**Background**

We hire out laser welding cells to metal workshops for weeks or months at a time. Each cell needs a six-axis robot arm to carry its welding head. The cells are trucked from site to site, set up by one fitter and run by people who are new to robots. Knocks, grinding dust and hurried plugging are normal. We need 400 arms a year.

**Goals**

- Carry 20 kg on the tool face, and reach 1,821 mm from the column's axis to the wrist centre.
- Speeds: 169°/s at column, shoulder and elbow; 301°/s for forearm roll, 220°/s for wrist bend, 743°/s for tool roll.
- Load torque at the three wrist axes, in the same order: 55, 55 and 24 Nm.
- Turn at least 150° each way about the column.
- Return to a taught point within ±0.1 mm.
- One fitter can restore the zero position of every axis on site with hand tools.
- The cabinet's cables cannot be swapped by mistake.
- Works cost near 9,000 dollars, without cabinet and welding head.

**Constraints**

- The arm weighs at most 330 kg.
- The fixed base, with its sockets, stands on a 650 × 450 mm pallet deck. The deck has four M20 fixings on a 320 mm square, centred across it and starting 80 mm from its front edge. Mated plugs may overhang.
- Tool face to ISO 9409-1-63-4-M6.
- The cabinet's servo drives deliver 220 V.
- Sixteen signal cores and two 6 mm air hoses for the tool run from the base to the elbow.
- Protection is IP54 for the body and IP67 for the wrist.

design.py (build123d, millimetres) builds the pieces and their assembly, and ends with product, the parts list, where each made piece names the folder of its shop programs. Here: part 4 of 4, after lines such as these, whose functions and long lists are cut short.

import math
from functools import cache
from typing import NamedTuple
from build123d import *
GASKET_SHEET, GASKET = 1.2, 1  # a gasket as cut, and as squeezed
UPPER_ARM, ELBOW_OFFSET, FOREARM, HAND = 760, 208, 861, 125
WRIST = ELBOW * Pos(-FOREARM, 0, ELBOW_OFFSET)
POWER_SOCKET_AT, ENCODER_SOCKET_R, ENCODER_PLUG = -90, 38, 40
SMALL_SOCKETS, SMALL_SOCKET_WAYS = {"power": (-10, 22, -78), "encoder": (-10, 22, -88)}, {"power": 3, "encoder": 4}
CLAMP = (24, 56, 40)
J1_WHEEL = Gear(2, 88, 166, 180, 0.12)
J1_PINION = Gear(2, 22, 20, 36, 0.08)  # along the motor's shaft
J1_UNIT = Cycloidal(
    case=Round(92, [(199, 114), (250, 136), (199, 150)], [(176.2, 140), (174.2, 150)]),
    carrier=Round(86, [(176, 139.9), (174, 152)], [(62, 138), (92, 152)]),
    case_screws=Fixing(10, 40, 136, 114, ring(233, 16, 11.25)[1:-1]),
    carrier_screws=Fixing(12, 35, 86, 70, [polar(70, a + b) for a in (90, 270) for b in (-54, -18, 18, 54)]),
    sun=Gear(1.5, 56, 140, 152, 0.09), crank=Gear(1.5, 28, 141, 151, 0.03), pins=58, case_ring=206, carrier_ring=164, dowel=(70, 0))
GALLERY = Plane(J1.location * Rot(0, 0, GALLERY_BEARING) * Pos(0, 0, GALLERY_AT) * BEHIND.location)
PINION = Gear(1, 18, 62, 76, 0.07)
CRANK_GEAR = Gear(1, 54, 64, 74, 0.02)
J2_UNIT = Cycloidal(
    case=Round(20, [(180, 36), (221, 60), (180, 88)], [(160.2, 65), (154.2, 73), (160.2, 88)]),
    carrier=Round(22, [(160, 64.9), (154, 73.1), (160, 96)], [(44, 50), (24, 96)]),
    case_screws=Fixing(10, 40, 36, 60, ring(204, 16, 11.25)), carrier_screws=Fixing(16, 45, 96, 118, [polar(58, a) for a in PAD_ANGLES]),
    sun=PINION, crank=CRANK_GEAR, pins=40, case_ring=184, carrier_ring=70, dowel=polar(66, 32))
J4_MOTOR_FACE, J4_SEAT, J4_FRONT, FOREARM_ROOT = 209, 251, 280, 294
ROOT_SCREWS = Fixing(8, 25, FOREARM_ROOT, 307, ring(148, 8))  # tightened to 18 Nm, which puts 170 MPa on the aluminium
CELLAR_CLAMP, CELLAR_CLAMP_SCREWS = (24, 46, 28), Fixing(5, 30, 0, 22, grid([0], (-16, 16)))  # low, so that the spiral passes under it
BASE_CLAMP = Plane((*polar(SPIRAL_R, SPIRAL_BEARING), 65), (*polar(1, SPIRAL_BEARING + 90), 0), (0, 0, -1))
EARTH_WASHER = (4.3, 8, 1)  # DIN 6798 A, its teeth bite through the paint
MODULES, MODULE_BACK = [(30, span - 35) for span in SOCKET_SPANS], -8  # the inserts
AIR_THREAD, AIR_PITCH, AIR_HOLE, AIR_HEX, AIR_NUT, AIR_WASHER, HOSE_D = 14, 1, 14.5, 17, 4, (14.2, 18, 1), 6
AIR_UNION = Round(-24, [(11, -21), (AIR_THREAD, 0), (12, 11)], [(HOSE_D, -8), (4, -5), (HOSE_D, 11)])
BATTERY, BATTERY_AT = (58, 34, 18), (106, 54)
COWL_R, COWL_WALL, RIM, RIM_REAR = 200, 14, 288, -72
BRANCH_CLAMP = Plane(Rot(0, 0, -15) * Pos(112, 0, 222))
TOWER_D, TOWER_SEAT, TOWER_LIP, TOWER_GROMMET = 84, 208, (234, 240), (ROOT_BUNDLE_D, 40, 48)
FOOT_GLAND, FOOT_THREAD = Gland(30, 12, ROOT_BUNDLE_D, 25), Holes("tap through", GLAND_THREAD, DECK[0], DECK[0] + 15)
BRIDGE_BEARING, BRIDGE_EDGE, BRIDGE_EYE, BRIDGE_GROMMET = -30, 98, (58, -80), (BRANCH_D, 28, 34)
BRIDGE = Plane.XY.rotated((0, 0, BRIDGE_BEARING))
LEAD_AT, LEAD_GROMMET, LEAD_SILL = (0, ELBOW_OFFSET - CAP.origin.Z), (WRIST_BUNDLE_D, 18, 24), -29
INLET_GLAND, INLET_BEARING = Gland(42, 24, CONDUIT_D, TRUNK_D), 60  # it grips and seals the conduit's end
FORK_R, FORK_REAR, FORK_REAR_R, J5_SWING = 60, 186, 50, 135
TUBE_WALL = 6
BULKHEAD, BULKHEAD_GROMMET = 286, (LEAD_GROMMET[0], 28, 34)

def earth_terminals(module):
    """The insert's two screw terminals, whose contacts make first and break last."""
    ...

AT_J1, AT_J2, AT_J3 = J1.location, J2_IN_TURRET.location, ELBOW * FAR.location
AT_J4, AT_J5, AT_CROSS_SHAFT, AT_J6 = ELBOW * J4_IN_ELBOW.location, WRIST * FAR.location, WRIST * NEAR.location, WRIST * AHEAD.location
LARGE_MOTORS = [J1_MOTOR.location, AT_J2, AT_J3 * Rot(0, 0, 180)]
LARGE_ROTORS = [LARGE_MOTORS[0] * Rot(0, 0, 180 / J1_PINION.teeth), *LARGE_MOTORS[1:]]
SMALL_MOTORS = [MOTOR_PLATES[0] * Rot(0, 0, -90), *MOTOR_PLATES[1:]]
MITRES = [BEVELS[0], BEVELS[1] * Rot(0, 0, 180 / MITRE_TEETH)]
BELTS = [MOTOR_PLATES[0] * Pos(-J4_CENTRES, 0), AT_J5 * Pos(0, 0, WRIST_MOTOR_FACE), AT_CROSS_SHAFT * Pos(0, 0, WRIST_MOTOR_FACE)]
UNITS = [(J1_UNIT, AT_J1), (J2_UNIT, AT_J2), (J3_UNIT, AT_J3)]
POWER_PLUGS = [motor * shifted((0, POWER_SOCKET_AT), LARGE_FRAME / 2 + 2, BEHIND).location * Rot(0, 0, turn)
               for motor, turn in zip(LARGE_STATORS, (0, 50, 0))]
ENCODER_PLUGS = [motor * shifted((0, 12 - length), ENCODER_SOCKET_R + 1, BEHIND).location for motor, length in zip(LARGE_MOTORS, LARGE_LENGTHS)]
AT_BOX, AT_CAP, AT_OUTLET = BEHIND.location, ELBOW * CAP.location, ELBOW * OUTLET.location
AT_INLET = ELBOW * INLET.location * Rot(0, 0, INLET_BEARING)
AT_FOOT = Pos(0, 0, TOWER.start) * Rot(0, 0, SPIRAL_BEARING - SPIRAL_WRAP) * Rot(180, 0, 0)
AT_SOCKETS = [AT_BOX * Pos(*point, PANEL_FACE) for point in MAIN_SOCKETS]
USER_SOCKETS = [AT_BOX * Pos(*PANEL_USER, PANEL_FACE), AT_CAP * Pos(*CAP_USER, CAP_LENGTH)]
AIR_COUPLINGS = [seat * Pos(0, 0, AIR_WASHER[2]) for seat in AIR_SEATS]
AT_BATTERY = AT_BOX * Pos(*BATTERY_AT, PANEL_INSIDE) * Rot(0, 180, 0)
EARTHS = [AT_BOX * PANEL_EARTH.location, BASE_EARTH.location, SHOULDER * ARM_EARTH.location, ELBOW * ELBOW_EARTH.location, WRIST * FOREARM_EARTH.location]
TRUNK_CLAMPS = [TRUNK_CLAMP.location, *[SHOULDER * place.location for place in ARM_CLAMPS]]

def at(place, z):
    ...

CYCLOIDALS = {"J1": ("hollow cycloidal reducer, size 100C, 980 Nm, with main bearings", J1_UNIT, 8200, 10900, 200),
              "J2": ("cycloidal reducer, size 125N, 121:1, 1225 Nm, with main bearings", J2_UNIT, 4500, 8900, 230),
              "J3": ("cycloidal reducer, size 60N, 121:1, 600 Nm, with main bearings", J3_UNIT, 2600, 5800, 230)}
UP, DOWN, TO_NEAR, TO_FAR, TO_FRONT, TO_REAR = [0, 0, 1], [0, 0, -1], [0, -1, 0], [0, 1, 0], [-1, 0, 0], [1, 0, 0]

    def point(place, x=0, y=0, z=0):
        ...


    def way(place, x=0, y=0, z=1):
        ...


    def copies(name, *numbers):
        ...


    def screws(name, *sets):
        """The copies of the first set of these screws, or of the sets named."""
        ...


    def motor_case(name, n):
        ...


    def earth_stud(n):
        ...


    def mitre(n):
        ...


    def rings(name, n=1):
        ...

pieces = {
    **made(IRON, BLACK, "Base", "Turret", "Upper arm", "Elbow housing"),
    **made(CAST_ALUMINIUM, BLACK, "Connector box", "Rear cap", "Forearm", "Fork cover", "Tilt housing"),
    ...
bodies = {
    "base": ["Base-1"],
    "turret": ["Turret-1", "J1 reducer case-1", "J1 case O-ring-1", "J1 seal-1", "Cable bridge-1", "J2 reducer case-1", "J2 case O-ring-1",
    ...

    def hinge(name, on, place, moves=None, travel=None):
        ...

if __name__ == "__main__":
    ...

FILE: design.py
    joints = [
        hinge("J1", "base", at(AT_J1, 120), "turret", [-167, 167]), hinge("J2", "turret", at(AT_J2, 55), "upper arm", [-120, 85]),
        hinge("J3", "upper arm", at(AT_J3, 50), "elbow", [-80, 150]), hinge("J4", "elbow", at(AT_J4, 272), "forearm", [-190, 190]),
        hinge("J5", "forearm", AT_J5, "wrist", [-J5_SWING, J5_SWING]), hinge("J6", "wrist", at(AT_J6, 103), "flange", [-360, 360]),
        *[hinge(f"{joint} crank {n}", on, place * Pos(*spot, unit.crank.start))
          for joint, on, (unit, place) in zip(CYCLOIDALS, ("base", "upper arm", "upper arm"), UNITS) for n, spot in enumerate(unit.cranks, 1)],
        hinge("J1 centre gear", "base", at(AT_J1, J1_WHEEL.start)), hinge("J1 rotor", "turret", LARGE_MOTORS[0]),
        hinge("J2 rotor", "turret", AT_J2), hinge("J3 rotor", "elbow", AT_J3),
        hinge("J4 input", "elbow", at(AT_J4, J4_SEAT)), hinge("J4 rotor", "elbow", SMALL_MOTORS[0]),
        hinge("J5 input", "forearm", BELTS[1]), hinge("J5 rotor", "forearm", SMALL_MOTORS[1]),
        hinge("J6 input", "wrist", at(AT_J6, 40)), hinge("J6 cross shaft", "wrist", at(AT_CROSS_SHAFT, 40)), hinge("J6 rotor", "forearm", SMALL_MOTORS[2])]

    def couple(follows, drive, ratio, *between, **more):
        return {"follows": follows, "drive": drive, **({"ratio": ratio} if ratio else {}), "between": list(between), **more}

    # A motor rides on the reducer's case, so it makes one more turn of the sun than the cranks alone ask for.
    j1_sun = J1_UNIT.pins * J1_UNIT.crank.teeth / J1_UNIT.sun.teeth
    pinion_turns = -(CRANK_GEAR.teeth / PINION.teeth + 1 / J2_UNIT.pins)
    couples = [
        *[couple(f"{joint} crank {n}", joint, turn * unit.pins, f"{joint} crank gear-{n}", f"{joint} reducer {output}-1", unit=True)
          for joint, turn, output, (unit, _) in zip(CYCLOIDALS, (1, -1, 1), ("case", "carrier", "case"), UNITS) for n in (1, 2)],
        couple("J1 centre gear", "J1 crank 1", -J1_UNIT.crank.teeth / J1_UNIT.sun.teeth, "Centre gear-1", "J1 crank gear-1"),
        couple("J1 rotor", "J1 centre gear", J1_WHEEL.teeth / J1_PINION.teeth * (j1_sun + 1) / j1_sun, "J1 pinion-1", "Centre wheel-1"),
        couple("J2 rotor", "J2 crank 1", pinion_turns, "Input pinion-1", "J2 crank gear-1"),
        couple("J3 rotor", "J3 crank 1", pinion_turns, "Input pinion-2", "J3 crank gear-1"),
        couple("J4 input", "J4", 51, "J4 wave generator-1", "J4 circular spline-1", unit=True),
        couple("J5 input", "J5", -80, "J5 wave generator-1", "J5 flexspline-1", unit=True),
        couple("J6 input", "J6", -50, "J6 wave generator-1", "J6 flexspline-1", unit=True),
        couple("J6 cross shaft", "J6 input", -1, "Mitre gear-1", "Mitre gear-2"),
        couple("J4 rotor", "J4 input", None, "Small pulley-3", "J4 pulley-1", belt="J4 belt-1"),
        couple("J5 rotor", "J5 input", None, "Small pulley-1", "J5 pulley-1", belt="J5 belt-1"),
        # The J6 motor also follows J5, by 24 / 30 of its angle, which the controller adds
        couple("J6 rotor", "J6 cross shaft", None, "Large pulley-1", "Small pulley-2", belt="J6 belt-1")]

    # The round dowels are m6 in H7, light drive fits that are drawn at their nominal size
    pressed = [
        ("Centre wheel-1", "Centre gear-1"), ("Gear bearing outer-1", "Centre gear-1"), ("Gear bearing outer-2", "Centre wheel-1"),
        *[(f"Bevel bearing inner-{n}", f"Bevel shaft-{(n + 1) // 2}") for n in (1, 2, 3, 4)],
        ("J5 bearing outer-1", "Tilt housing-1"), ("J1 seal-1", "Turret-1"), ("Pinion seal-1", "Turret-1"), ("Pinion seal-2", "Elbow housing-1"),
        ("J4 seal-1", "Elbow housing-1"), ("J5 seal-1", "Tilt housing-1"), ("J5 bearing seal-1", "Tilt housing-1"), ("Carrier dowel-1", "Base-1"),
        ("Carrier dowel-2", "Upper arm-1"), ("Carrier dowel-3", "Upper arm-1"), ("Forearm dowel-1", "Forearm hub-1"),
        ("Hub dowel-1", "Forearm hub-1"), ("Tilt dowel-1", "Tilt housing-1"), ("Tilt dowel-2", "Tilt housing-1"), ("Flange dowel-1", "Tool flange-1"),
        ("Stop dowel-1", "Turret-1"), ("J4 liner-1", "J4 sleeve-1")]

    # ---- Order of assembly, on a stand that leaves the base open from below
    def put(names, side=None, travel=70):
        return {"put": [names] if isinstance(names, str) else names, **({"from": side, "travel": travel} if side else {})}

    def each(side, *steps, travel=70):
        return [put(names, side, travel) for names in steps]

    def group(name, steps, side, travel):
        return [{"group": name, "steps": steps}, put("@" + name, side, travel)]

    def air_unions(*numbers):
        return [*each(TO_REAR, copies("Coupling washer", *numbers), copies("Air coupling", *numbers)), put(copies("Coupling nut", *numbers), TO_FRONT)]

    def cycloidal(joint):
        return [f"{joint} reducer case-1", f"{joint} reducer carrier-1", *copies(f"{joint} crank gear", 1, 2)]

    def large_drive(n, motor, copy, path, *on_shaft):
        place = LARGE_MOTORS[n - 1]
        steps = [put([*motor_case(motor, copy), f"{motor} rotor-{copy}"]), put(f"Large key-{n}", way(LARGE_ROTORS[n - 1], 1, 0, 0), 90),
                 *each(way(place), *on_shaft, f"Motor O-ring-{n}", travel=90), put(f"Power plug-{n}", way(POWER_PLUGS[n - 1])),
                 put(f"Encoder plug-{n}", way(place, 1, 0, 0))]
        return [{"group": f"J{n} drive", "steps": steps}, {"put": [f"@J{n} drive"], "path": path},
                {"put": screws("Large motor screw", n), "path": [way(place, z=-200), *path[1:]]}]

    def small_drive(n, path, *on_shaft):
        place = SMALL_MOTORS[n - 1]
        steps = [put([*motor_case("Wrist motor", n), f"Wrist motor rotor-{n}"]), put(f"Motor plate-{n}", way(place)),
                 put(screws("Wrist motor screw", n), way(place, z=-1), 130), put(f"Small key-{n}", way(place, 1, 0, 0)),
                 *each(way(place), *on_shaft)]
        return [{"group": f"J{n + 3} drive", "steps": steps}, {"put": [f"@J{n + 3} drive"], "path": path}]

    def bevel_set(n, *on_shaft):
        place, (key, *on_nose) = MITRES[n - 1], mitre(n)
        return group(f"bevel set {n}", [
            put(f"Bevel shaft-{n}"), *each(way(place), rings("Bevel bearing", 2 * n - 1), f"Bearing spacer-{n}", f"Bevel cartridge-{n}",
                                           rings("Bevel bearing", 2 * n), f"Support washer-{n}"),
            {"put": [f"Small key-{n + 3}"], "path": [way(place, 4, 0, 0), way(place, z=40)]}, put(key, way(place, 1, 0, 0)),
            *each(way(place, z=-1), *on_nose, f"Bevel shim-{n}", f"Cartridge O-ring-{n}")], way(place), 110) + each(way(place), screws("Cartridge screw", n), *on_shaft)

    turret_steps = [
        put("Turret-1"), *each(DOWN, "J1 seal-1", "Stop buffer-1", screws("Buffer screw")),
        *group("J1 reducer", [
            put(cycloidal("J1")), *group("sleeve", [put("J1 sleeve-1"), put("Sleeve O-ring-1", UP, 130)], DOWN, 130),
            *each(DOWN, screws("J1 sleeve screw"), "J1 carrier O-ring-1", "Gallery O-ring-1"),
            *group("centre gear", [put("Centre gear-1"), put(rings("Gear bearing"), DOWN), *each(UP, "Centre wheel-1", "Gear spacer-1", rings("Gear bearing", 2))], UP, 80),
            *each(UP, "Circlip-1", "J1 case O-ring-1")], DOWN, 90),
        put(screws("J1 case screw"), DOWN), put(copies("Grease plug", 1, 2), UP, 30),
        *each(UP, "Tower gasket-1", "Cable tower-1", screws("Tower screw"), "Tower grommet-1", travel=240)]
    panel_steps = [
        put("Connector panel-1"), *each(TO_REAR, ["Main socket-1", "Socket module-1"], ["Encoder socket-1", "Encoder module-1"],
                                        "User socket-1", screws("Main socket screw", 1, 2), screws("User socket screw")), *air_unions(1, 2),
        *each(TO_FRONT, copies("Board spacer", 1, 2, 3, 4), "Backup board-1", screws("Board screw"), "Battery pack-1", screws("Battery screw"),
              "Earth lock washer-1", "Earth screw-1")]
    elbow_steps = [
        put("Elbow housing-1"), *each(TO_NEAR, "Pinion seal-2", "Grease plug-6", travel=130),
        *group("J3 reducer", [put(cycloidal("J3")), put("J3 case O-ring-1", TO_NEAR), put("J3 carrier O-ring-1", TO_FAR)], TO_FAR, 90),
        put(screws("J3 case screw"), TO_FAR, 90), *large_drive(3, "Elbow motor", 1, [[0, -260, 0]], "Input pinion-2", "Sealing washer-2", "Pinion screw-2"),
        *group("J4 reducer", [put(["J4 circular spline-1", "J4 flexspline-1", "J4 wave generator-1", *rings("J4 input bearing"),
                                   *rings("J4 input bearing", 2), *copies("J4 input seal", 1, 2)]),
                              *each(TO_REAR, "J4 pulley-1", screws("J4 pulley screw"))], TO_FRONT, 90),
        *each(TO_FRONT, screws("J4 case screw"), "J4 seal-1", travel=110),
        *group("hub", [put("Forearm hub-1"), put("Hub dowel-1", TO_REAR)], TO_FRONT, 110), put(screws("Hub screw"), TO_FRONT, 110),
        *group("lined sleeve", [put("J4 sleeve-1"), put("J4 liner-1", TO_FRONT, 110)], TO_FRONT, 110),
        *each(TO_FRONT, screws("J4 sleeve screw"), "Forearm dowel-1", travel=110),
        {"put": ["J4 belt-1"], "in_place": "threaded"},  # pinched in through the lid's opening, and hooked on the pulley from behind
        *small_drive(1, [[14, 0, 0], [0, -1.5, 0], [23, 0, 0], [0, -120, 0]], "Small pulley-3", "End washer-1", "End screw-1"),
        put(screws("Motor plate screw"), TO_REAR, 180),
        *each(TO_NEAR, "Lid gasket-1", "Belt lid-1", screws("Belt lid screw"), *earth_stud(4), travel=130),
        *each(TO_REAR, "Lead plate-1", screws("Lead plate screw")), put("Cable gland-1", TO_FAR)]
    wrist_steps = [put("Tilt housing-1"), *each(TO_NEAR, rings("J5 bearing"), "J5 bearing seal-1"),
                   *each(TO_FAR, copies("Tilt dowel", 1, 2), "J5 seal-1"), put("Grease plug-7", TO_REAR), put("Grease plug-8", DOWN)]
    forearm_steps = [
        put("Forearm-1"), *each(TO_FAR, *earth_stud(5)), *group("wrist", wrist_steps, TO_FRONT, 140),
        *group("J5 reducer", [put(["J5 circular spline-1", "J5 flexspline-1", "J5 wave generator-1", *rings("J5 input bearing"),
                                   *rings("J5 pilot bearing"), "J5 input seal-1"]),
                              put("J5 key-1", TO_REAR), put("J5 O-ring-1", TO_NEAR), put("J5 pulley-1", TO_FAR)], TO_FAR, 70),
        put(screws("J5 case screw"), TO_FAR), *each(TO_NEAR, "Tilt ring-1", screws("Tilt screw"), travel=130),
        *bevel_set(1, "Small pulley-2"), *bevel_set(2, "J6 wave generator-1", "End washer-2", "End screw-5"),
        *group("J6 reducer", [put(["J6 circular spline-1", "J6 flexspline-1"]), put("J6 O-ring-1", TO_REAR)], TO_FRONT, 60),
        put(screws("J6 case screw"), TO_FRONT), *group("flange", [put("Tool flange-1"), put("Flange dowel-1", TO_REAR)], TO_FRONT, 70),
        put(screws("Tool flange screw"), TO_FRONT)]
    order = [
        put("Base-1"), put("Carrier dowel-1", UP, 100), *each(DOWN, "Cellar clamp-1", screws("Cellar clamp screw"), travel=90),
        put("Gallery plug-1", way(GALLERY.location)),

        *group("turret", turret_steps, UP, 120), put(screws("J1 carrier screw"), DOWN, 120), put("Foot gland-1", DOWN, 120),
        *each(UP, "Branch clamp-1", "Trunk clamp-1", screws("Clamp screw", 1, 2), travel=130),
        *large_drive(1, "Main motor", 1, [[0, 0, 90], [40, -10, 0], [0, 0, 400]], "J1 pinion-1", "Pinion washer-1", "J1 end screw-1"),
        *each(TO_REAR, "Stop dowel-1", "Stop block-1", screws("Stop screw"), travel=280), *each(TO_NEAR, "Pinion seal-1", "Grease plug-3"),
        *group("J2 reducer", [put(cycloidal("J2")), put("J2 case O-ring-1", TO_NEAR), put("J2 carrier O-ring-1", TO_FAR)], TO_FAR, 220),
        put(screws("J2 case screw"), TO_FAR, 220), *large_drive(2, "Main motor", 2, [[0, -260, 0]], "Input pinion-1", "Sealing washer-1", "Pinion screw-1"),
        *group("upper arm", [put("Upper arm-1"), *each(TO_NEAR, copies("Carrier dowel", 2, 3), ["Shoulder buffer-1", "Stop buffer-2"],
                                                       screws("Shoulder buffer screw"), screws("Buffer screw", 2)),
                             *each(TO_FAR, copies("Grease plug", 4, 5), copies("Trunk clamp", 2, 3), screws("Clamp screw", 3, 4), *earth_stud(3))], TO_FAR, 220),
        put(screws("J2 carrier screw"), TO_FAR, 160), *group("elbow", elbow_steps, TO_NEAR, 120), put(screws("J3 carrier screw"), TO_FAR, 160),
        *group("forearm", forearm_steps, TO_FRONT, 60),
        *[{"put": [name], "path": [way(AT_J4, z=70), way(AT_J4, *spot, 0)]} for name, spot in zip(screws("Forearm screw"), ROOT_SCREWS.at)],
        # The wrist harness's plugs have passed the bare bulkhead. Its split grommets close round it, the front one through the empty motor window.
        {"put": ["Bulkhead grommet-1"], "path": [[-100, 0, 0], [0, -120, 0]]}, put("Lead grommet-1", TO_REAR),
        *each(UP, "Cable bridge-1", screws("Bridge screw"), "Bridge grommet-1"),
        *each(TO_REAR, "Earth lock washer-2", "Earth screw-2", "Neck gasket-1", "Connector box-1", screws("Box screw"), "Panel gasket-1", travel=110),
        *group("panel", panel_steps, TO_REAR, 60), put(screws("Panel screw"), TO_REAR),
        *small_drive(2, [[0, 160, 0]], "Small pulley-1"),
        *each(TO_FAR, screws("Motor plate screw", 2), "J5 belt-1", ["Small pulley flange-1", "Large pulley flange-1"], copies("End screw", 2, 6)),
        *small_drive(3, [[0, -160, 0]], "Large pulley-1"),
        *each(TO_NEAR, screws("Motor plate screw", 3), "J6 belt-1", ["Small pulley flange-2", "Large pulley flange-2"], copies("End screw", 3, 4)),
        *each(TO_NEAR, "Outlet gasket-1", "Outlet plate-1", "Grommet-1", screws("Outlet screw"), travel=130), put("Cap gasket-1", TO_REAR),
        *group("cap", [put("Rear cap-1"), *each(TO_REAR, "User socket-2", screws("User socket screw", 2)), *air_unions(3, 4)], TO_REAR, 70),
        put(screws("Cap screw"), TO_REAR, 90),
        *each(TO_FAR, "Cover gasket-1", "Fork cover-1", screws("Cover screw")), *each(TO_NEAR, "Cover gasket-2", "Fork cover-2", screws("Cover screw", 2)),
        *each(DOWN, "Bottom gasket-1", "Glide sheet-1", "Bottom plate-1", screws("Bottom screw"))]

    # ---- Wiring. The cabinet is left out: its drives, supplies and stop relays reach the arm through the two main sockets.
    # Motors: one servo drive each, 3 x 220 V from the cabinet's transformer; J1 and J2 take 10 A, J3 6 A, J4 to J6 2.8 A, three times that at peak;
    # only J3 stays at about 6 A, as its drive caps the torque at the rated 580 Nm.
    # Each drive guards its motor against overload by its current-time limit, behind the cabinet's breaker.
    # Brakes: 24 V from the cabinet's brake relays, 0.9 A (J1 to J3) and 0.3 A (J4 to J6), on two wires beside each motor's.
    # Encoders: 5 V 0.15 A and an RS-485 pair from each drive, in a screened star quad whose screen has its own pin at every plug and is earthed
    # at the drive; 3.6 V from the battery through the backup board keeps their turn counts.
    # Stop: the two-channel emergency stop takes the drives' torque and the 24 V away, and the spring brakes close.
    # Earth: from the power socket's leading contacts to the panel, and from stud to stud through base, upper arm, elbow housing and forearm.
    # The turret is earthed by the 1.5 mm2 wires of its two motors, which sit on bare seats.
    # Twist: J1 winds and unwinds a greased spiral of the bundle in the cellar, so that wires and hoses bend and do not twist.
    # J4 twists 530 mm of loose wires, with no hose among them, by 360 degrees a metre each way; the wires bear 1,300 and the quads 690.
    # Covers: every run outside the castings lies in corrugated polyamide conduit; breakout boots join the conduits to their grommets.
    # Sealing: on the harness board the bundles are blocked with silicone where a grommet or a gland will close round them.
    # Tool: sixteen signal cores in four screened quads, and two air lines, run from the connector panel to the rear cap.
    FINE = "PTFE flex 600 V"
    MOTOR_WIRES = {**dict.fromkeys((1, 2), ("1.5 mm2", 10, "0.5 mm2", 0.9)), 3: ("1 mm2", 6, "0.5 mm2", 0.9),
                   **dict.fromkeys((4, 5, 6), ("0.5 mm2", 2.8, "0.25 mm2", 0.3))}  # size and amps for the motor, and for its brake
    QUAD = {"kind": "4x0.14 screened PTFE robot cable, thin wall", "d": 2.9}
    ENCODER_CORES = [("5V", "red", 0.15), ("0V", "black", 0.15), ("SD+", "blue", 0.02), ("SD-", "violet", 0.02)]
    TOOL_COLOURS = ("white", "brown", "green", "yellow")
    WRIST_PLUGS = {"wrist_power": ("Micro-Fit 2x7", -13), "wrist_signal": ("DF11 2x7", 13)}  # they pass through the J4 sleeve

    def motor_end(n, kind):
        if n > 3:
            place = SMALL_MOTORS[n - 4]
            return {"on": f"Wrist motor encoder-{n - 3}", "by": f"Micro-Fit 2x{SMALL_SOCKET_WAYS[kind]}", "at": point(place, *SMALL_SOCKETS[kind]),
                    "out": way(place, 1, 0, 0), "row": way(place, 0, 1, 0), "keyed": f"marked J{n}", "fitted_in_place": n == 4}
        motor, copy = ("Main motor", n) if n < 3 else ("Elbow motor", 1)
        if kind == "power":
            return {"on": f"{motor} stator-{copy}", "drawn": f"Power plug-{n}", "by": "M17 6", "at": point(POWER_PLUGS[n - 1], 24, 0, 16),
                    "out": way(POWER_PLUGS[n - 1], 1, 0, 0), "fitted_in_place": True}
        return {"on": f"{motor} encoder-{copy}", "drawn": f"Encoder plug-{n}", "by": "M12 8", "at": point(ENCODER_PLUGS[n - 1], z=ENCODER_PLUG),
                "out": way(ENCODER_PLUGS[n - 1]), "fitted_in_place": True}

    def motor_ends(*axes):
        return {f"{end}{n}": motor_end(n, kind) for n in axes for end, kind in (("motor", "power"), ("encoder", "encoder"))}

    def module(n, socket, insert, pins, amps):
        return {"on": socket, "drawn": insert, "by": f"heavy-duty {pins}", "amps": amps, "at": point(AT_SOCKETS[n], z=MODULE_BACK), "out": TO_FRONT}

    def earth_terminal(n):
        return {"on": "Main socket-1", "by": "screw", "at": point(AT_SOCKETS[0], *earth_terminals(MODULES[0])[n], MODULE_BACK), "out": TO_FRONT}

    def earth_ring(n, out):  # for 6 mm2, so that both wires of the chain share one crimp
        return {f"earth{n}": {"on": f"Earth screw-{n}", "by": "ring M4", "at": point(EARTHS[n - 1], z=EARTH_WASHER[2]), "out": out, "row": way(EARTHS[n - 1])}}

    def wrist_plugs(other, out, **more):
        return {name: {"by": plug, "body": "elbow", "at": point(AT_CAP, side, 16, -36), "out": out, "row": UP, "mates": f"{other}.{name}", **more}
                for name, (plug, side) in WRIST_PLUGS.items()}

    def clamp(copy, place, size=CLAMP):
        return {"by": copy, "at": point(place, z=size[2] / 2), "along": way(place, 1, 0, 0)}

    def motor_wires(n, start, first, end, last):
        """Each end is named with the number of its pins that come before this axis."""
        size, amps, brake_size, brake = MOTOR_WIRES[n]
        cores = [(f"U{n}", size, "brown", amps), (f"V{n}", size, "black", amps), (f"W{n}", size, "grey", amps), ("PE", size, "green-yellow", 0),
                 (f"BRAKE{n}+", brake_size, "red", brake), (f"BRAKE{n}-", brake_size, "blue", brake)]
        return [[net, f"{start}.{first + pin}", f"{end}.{last + pin}", f"{size} {FINE} {colour}", amps] for pin, (net, size, colour, amps) in enumerate(cores, 1)]

    def encoder_quad(n, start, first, end, last):
        cores = enumerate([*ENCODER_CORES, ("SCREEN", "screen", 0)], 1)
        return {**QUAD, "from": start, "to": end, "cores": [[f"{net}_{n}", str(first + pin), str(last + pin), *core] for pin, (net, *core) in cores]}

    def backup_wires(n, start, first, end, last):
        return [[net, f"{start}.{first + pin}", f"{end}.{last + 5 + pin}", f"AWG26 PTFE flex {colour}", 0.001]
                for pin, (net, colour) in enumerate(((f"BAT{n}", "orange"), ("GND", "white")), 1)]

    def tool_quad(k):
        cores = [[f"TOOL{pin}", str(pin), str(pin), colour, 0.3] for pin, colour in enumerate(TOOL_COLOURS, 4 * k + 1)]
        return {**QUAD, "from": "tool1", "to": "tool2", "cores": [*cores, ["SHELL", str(17 + k), str(17 + k), "screen", 0]]}

    def bond(start, end, size=2.5):
        return ["PE", start, end, f"{size} mm2 {FINE} green-yellow"]

    def sleeved(*via, cover="sleeve"):
        return {"via": list(via), "cover": cover}

    motor_plugs = {**{n: (f"motor{n}", 0) for n in (1, 2, 3, 4)}, 5: ("wrist_power", 0), 6: ("wrist_power", 6)}
    encoder_plugs = {**{n: (f"encoder{n}", 0) for n in (1, 2, 3, 4)}, 5: ("wrist_signal", 0), 6: ("wrist_signal", 7)}
    board_plugs = {n: ("board1", 2 * n - 2) if n < 3 else ("board2", 2 * n - 6) for n in MOTOR_WIRES}
    spiral = [[5, -140, 42], [-99, -107, 26], [-123, -5, 21], [-30, 46, 21], [43, -29, 21], [-20, -111, 21], [-107, -55, 24]]
    arm_harness = {
        "name": "Arm", "after": "Panel gasket-1",
        "ends": {"power": module(0, "Main socket-1", "Socket module-1", 40, 16), "signal": module(1, "Encoder socket-1", "Encoder module-1", 42, 10),
                 "board1": {"board": "Backup board-1", "ref": "J3"}, "board2": {"board": "Backup board-1", "ref": "J4"},
                 "pe": earth_terminal(1), **earth_ring(2, TO_NEAR), **earth_ring(3, DOWN), **earth_ring(4, way(Rot(0, -45, 0))),
                 **motor_ends(1, 2, 3, 4), **wrist_plugs("Wrist", TO_FRONT, fitted_in_place=True),
                 **{f"tool{n}": {"on": f"User socket-{n}", "by": "solder", "pitch": 0.9, "at": point(place, z=-6), "out": TO_FRONT, "row": TO_FAR}
                    for n, place in enumerate(USER_SOCKETS, 1)},
                 **{f"air{n}": {"on": f"Air coupling-{n}", "by": "fitting", "at": point(place, z=AIR_UNION.start), "out": TO_FRONT}
                    for n, place in enumerate(AIR_COUPLINGS, 1)}},
        "holds": {**{name: clamp(f"Trunk clamp-{n}", TRUNK_CLAMPS[n - 1]) for n, name in enumerate(("turret", "arm1", "arm2"), 1)},
                  "tower": {"by": "Tower grommet-1", "at": point(AT_J1, z=sum(TOWER_LIP) / 2), "along": UP},
                  "foot": {"by": "Foot gland-1", "at": point(AT_FOOT, *FOOT_GLAND.mouth), "along": way(AT_FOOT, 1, 0, 0)},
                  "cellar": clamp("Cellar clamp-1", BASE_CLAMP.location, CELLAR_CLAMP), "branch": clamp("Branch clamp-1", BRANCH_CLAMP.location),
                  "bridge": {"by": "Bridge grommet-1", "at": point(BRIDGE.location, *BRIDGE_EYE, RIM + 1), "along": UP},
                  "gland": {"by": "Cable gland-1", "at": point(AT_INLET, *INLET_GLAND.mouth), "along": way(AT_INLET, 1, 0, 0)},
                  "inlet": {"by": "Cable gland-1", "at": point(AT_INLET, z=-2), "along": TO_FAR},
                  "outlet": {"by": "Grommet-1", "at": point(AT_OUTLET, z=GASKET + 1), "along": TO_NEAR, "after": "Grommet-1"}},
        "runs": [sleeved("power", 272, [262, -108, 80], [240, -56, 62], [195, -26, 48], [150, -32, 50], "cellar", cover="ties"),
                 sleeved("signal", 252, [250, -28, 104], [205, -10, 58], [152, -26, 51], "cellar", cover="ties"),
                 ["pe", 185, [262, -112, 120], [238, -62, 118], [208, -44, 116], "earth2", 190, [200, -42, 104], [200, -36, 66], [160, -34, 52], "cellar"],
                 sleeved("board1", 300, [255, 108, 90], [238, 50, 70], [180, 4, 48], "cellar"),
                 sleeved("board2", 286, [250, 92, 84], [230, 50, 56], [185, 0, 44], "cellar"),
                 sleeved("tool1", 272, [245, 30, 114], [196, 10, 56], "cellar"), ["air1", 245, [235, 2, 80], [185, -8, 52], "cellar"],
                 ["air2", 268, [235, 44, 52], [180, 44, 48], [136, 4, 48], "cellar"],
                 sleeved("cellar", 920, *spiral, "foot", 230, point(AT_FOOT, 9, 0, 29), [0, 0, 70], "tower"),
                 sleeved("tower", 175, [12, -8, 280], [52, -18, 298], [92, -2, 294], "motor1", cover="conduit 7"),
                 sleeved("tower", 145, [12, -4, 272], [40, -11, 280], [72, -19, 252], "branch",
                         290, [154, -62, 236], [122, -112, 226], [58, -116, 228], [14, -101, 256], "bridge", cover="conduit 10"),
                 sleeved("bridge", 169, [4, -70, 340], [4, 0, 360], "encoder1", cover="conduit 5"),
                 sleeved("bridge", 275, [-4, -88, 325], [-63, -40, 380], [-88, -36, 440], "motor2", cover="conduit 7"),
                 sleeved("bridge", 272, [4, -104, 360], [-16, -128, 450], [-56, -150, 498], "encoder2", cover="conduit 7"),
                 sleeved("tower", 240, [-11, 16, 289], [-38, 54, 308], [-69, 98, 280], [-82, 118, 259], "turret",
                         590, [-146, 208, 262], [-184, 236, 330], [-194, 228, 420], [-184, 192, 600], "arm1", 125, "arm2",
                         635, [-150, 172, 1080], [-185, 150, 1290], "gland", cover="conduit 19"),
                 sleeved("gland", 88, point(AT_INLET, 12, 0, 38), "inlet"),
                 sleeved("arm1", 95, [-158, 168, 772], "earth3"),
                 sleeved("inlet", 242, [-318, 44, 1466], [-332, 16, 1420], [-326, 4, 1368], [-303, -12, 1337], "outlet"),
                 ["inlet", 195, [-322, 46, 1466], [-344, 18, 1420], [-340, 18, 1366], "earth4"],
                 sleeved("inlet", 135, [-314, 36, 1488], [-298, -6, 1503], "wrist_power"), sleeved("inlet", 115, [-310, 44, 1482], [-292, 17, 1501], "wrist_signal"),
                 sleeved("inlet", 207, [-308, 40, 1478], [-265, 2, 1492], "tool2"), ["inlet", 220, [-312, 30, 1484], [-280, -16, 1485], "air3"],
                 ["inlet", 193, [-306, 44, 1472], [-268, 22, 1475], "air4"],
                 sleeved("outlet", 92, [-290, -74, 1330], [-272, -88, 1316], "motor3", cover="conduit 6"),
                 sleeved("outlet", 160, [-294, -85, 1322], [-290, -128, 1280], "encoder3", cover="conduit 5"),
                 sleeved("outlet", 180, [-297, -80, 1350], [-300, -96, 1400], "motor4", cover="conduit 5"),
                 sleeved("outlet", 200, [-286, -76, 1346], [-264, -92, 1385], [-266, -97, 1428], "encoder4", cover="conduit 5")],
        "wires": [*[wire for n, plug in motor_plugs.items() for wire in motor_wires(n, "power", 6 * n - 6, *plug)],
                  *[wire for n, plug in encoder_plugs.items() for wire in backup_wires(n, *board_plugs[n], *plug)],
                  bond("pe.1", "earth2.1"), bond("earth2.1", "earth3.1"), bond("earth3.1", "earth4.1"), bond("earth4.1", "wrist_power.13", 0.75)],
        "cables": [*[encoder_quad(n, "signal", 5 * n - 5, *plug) for n, plug in encoder_plugs.items()], *map(tool_quad, range(4)),
                   *[{"kind": "PU hose 6x4 black", "d": HOSE_D, "from": f"air{n}", "to": f"air{n + 2}"} for n in (1, 2)]]}
    wrist_harness = {
        "name": "Wrist", "after": "@forearm",
        "ends": {**wrist_plugs("Arm", TO_REAR), **motor_ends(5, 6), **earth_ring(5, TO_REAR)},
        "holds": {"neck": {"by": "Lead grommet-1", "at": point(AT_CAP, *LEAD_AT, 1), "along": TO_REAR, "after": "Lead grommet-1"},
                  "forearm": {"by": "Bulkhead grommet-1", "at": point(WRIST, BULKHEAD + TUBE_WALL / 2), "along": TO_REAR, "after": "Bulkhead grommet-1"}},
        "runs": [*[sleeved(name, 115, point(AT_CAP, 1.2 * side, 20, 8), point(AT_CAP, 0.7 * side, 2, 28), "neck") for name, (_, side) in WRIST_PLUGS.items()],
                 sleeved("neck", 540, [-420, 0, 1473], [-600, 0, 1466], "forearm"),
                 sleeved("forearm", 182, [-795, -14, 1442], [-860, -22, 1436], "motor5"), sleeved("forearm", 187, [-795, -20, 1444], [-860, -30, 1437], "encoder5"),
                 sleeved("forearm", 116, [-795, 20, 1490], "motor6"), sleeved("forearm", 118, [-795, 29, 1490], "encoder6"),
                 ["forearm", 135, [-795, 16, 1496], [-816, 40, 1501], [-818, 55, 1504], "earth5"]],
        "wires": [*[wire for n in (5, 6) for wire in motor_wires(n, *motor_plugs[n], f"motor{n}", 0)],
                  *[wire for n in (5, 6) for wire in backup_wires(n, "wrist_signal", encoder_plugs[n][1] + 5, f"encoder{n}", 0)],
                  bond("wrist_power.13", "earth5.1", 0.75)],
        "cables": [encoder_quad(n, *encoder_plugs[n], f"encoder{n}", 0) for n in (5, 6)]}
    panel_earth = {
        "name": "Panel earth", "after": "Earth screw-1", "ends": {"pe": earth_terminal(0), **earth_ring(1, UP)},
        "runs": [["pe", 95, [275, -108, 50], [280, -84, 76], "earth1"]], "wires": [bond("pe.1", "earth1.1")]}
    battery_lead = {
        "name": "Battery", "after": "Earth screw-1", "runs": [["pack", 125, [258, 92, 80], [258, 93, 108], "board"]],
        "ends": {"pack": {"on": "Battery pack-1", "by": "lead", "at": point(AT_BATTERY, 14, 10, BATTERY[2]), "out": TO_FRONT},
                 "board": {"board": "Backup board-1", "ref": "J1"}},
        "wires": [["PACK1", "pack.1", "board.1", "AWG24 red", 0.01], ["GND", "pack.2", "board.2", "AWG24 black", 0.01]]}
    harnesses = [arm_harness, wrist_harness, panel_earth, battery_lead]

    def drive(joint, motor, n, rated, peak, speed, **more):
        return {"joint": joint, "by": [f"{motor} stator-{n}", f"{motor} rotor-{n}"], "rated": rated, "peak": peak, "speed": speed, "brake": True, **more}

    product = {
        "name": "Six-axis welding robot arm", "yearly": 400, "pieces": pieces, "bodies": bodies, "joints": joints, "couples": couples,
        "joins": [[*pair, "press"] for pair in pressed], "order": order, "harnesses": harnesses,
        "drives": [drive("J1", "Main motor", 1, 980, 2450, 169), drive("J2", "Main motor", 2, 1180, 3000, 169),
                   drive("J3", "Elbow motor", 1, 580, 580, 169), drive("J4", "Wrist motor", 1, 72, 210, 301),  # J3's peak is capped for the J4 rollers
                   drive("J5", "Wrist motor", 2, 75, 170, 220), drive("J6", "Wrist motor", 3, 33, 73, 743, **{"with": "J5"})],
        "tools": [{"on": "Tool flange-1", "at": point(AT_J6, z=HAND), "payload_kg": 20}],
        "show": [{"move": {"J1": -50, "J2": -25, "J3": -5, "J5": -60, "J6": -90}, "seconds": 1.3},
                 {"move": {"J1": -35, "J2": -42, "J3": 8, "J5": -56}, "seconds": 0.7},
                 {"move": {"J1": 35, "J6": 280}, "seconds": 2, "steady": True},
                 {"move": {"J1": 60, "J2": -15, "J3": -20, "J4": 90, "J5": -45}, "seconds": 1.2},
                 {"move": {"J1": 0, "J2": 0, "J3": 0, "J4": 0, "J5": 0, "J6": 0}, "seconds": 1.3}],
        "stands": False, "mounted": ["Base-1"],
        "spec": {"grams": 288000, "volts": 220, "ip": 54, "mates": [["Tool flange-1", "PCD 63"]],
                 "loads": [{"on": "Tool flange-1", "newtons": 200, "way": DOWN, "at": point(AT_J6, z=HAND)},
                           *[{"joint": joint, "newton_metres": torque} for joint, torque in (("J4", 55), ("J5", 55), ("J6", 24))]]}}
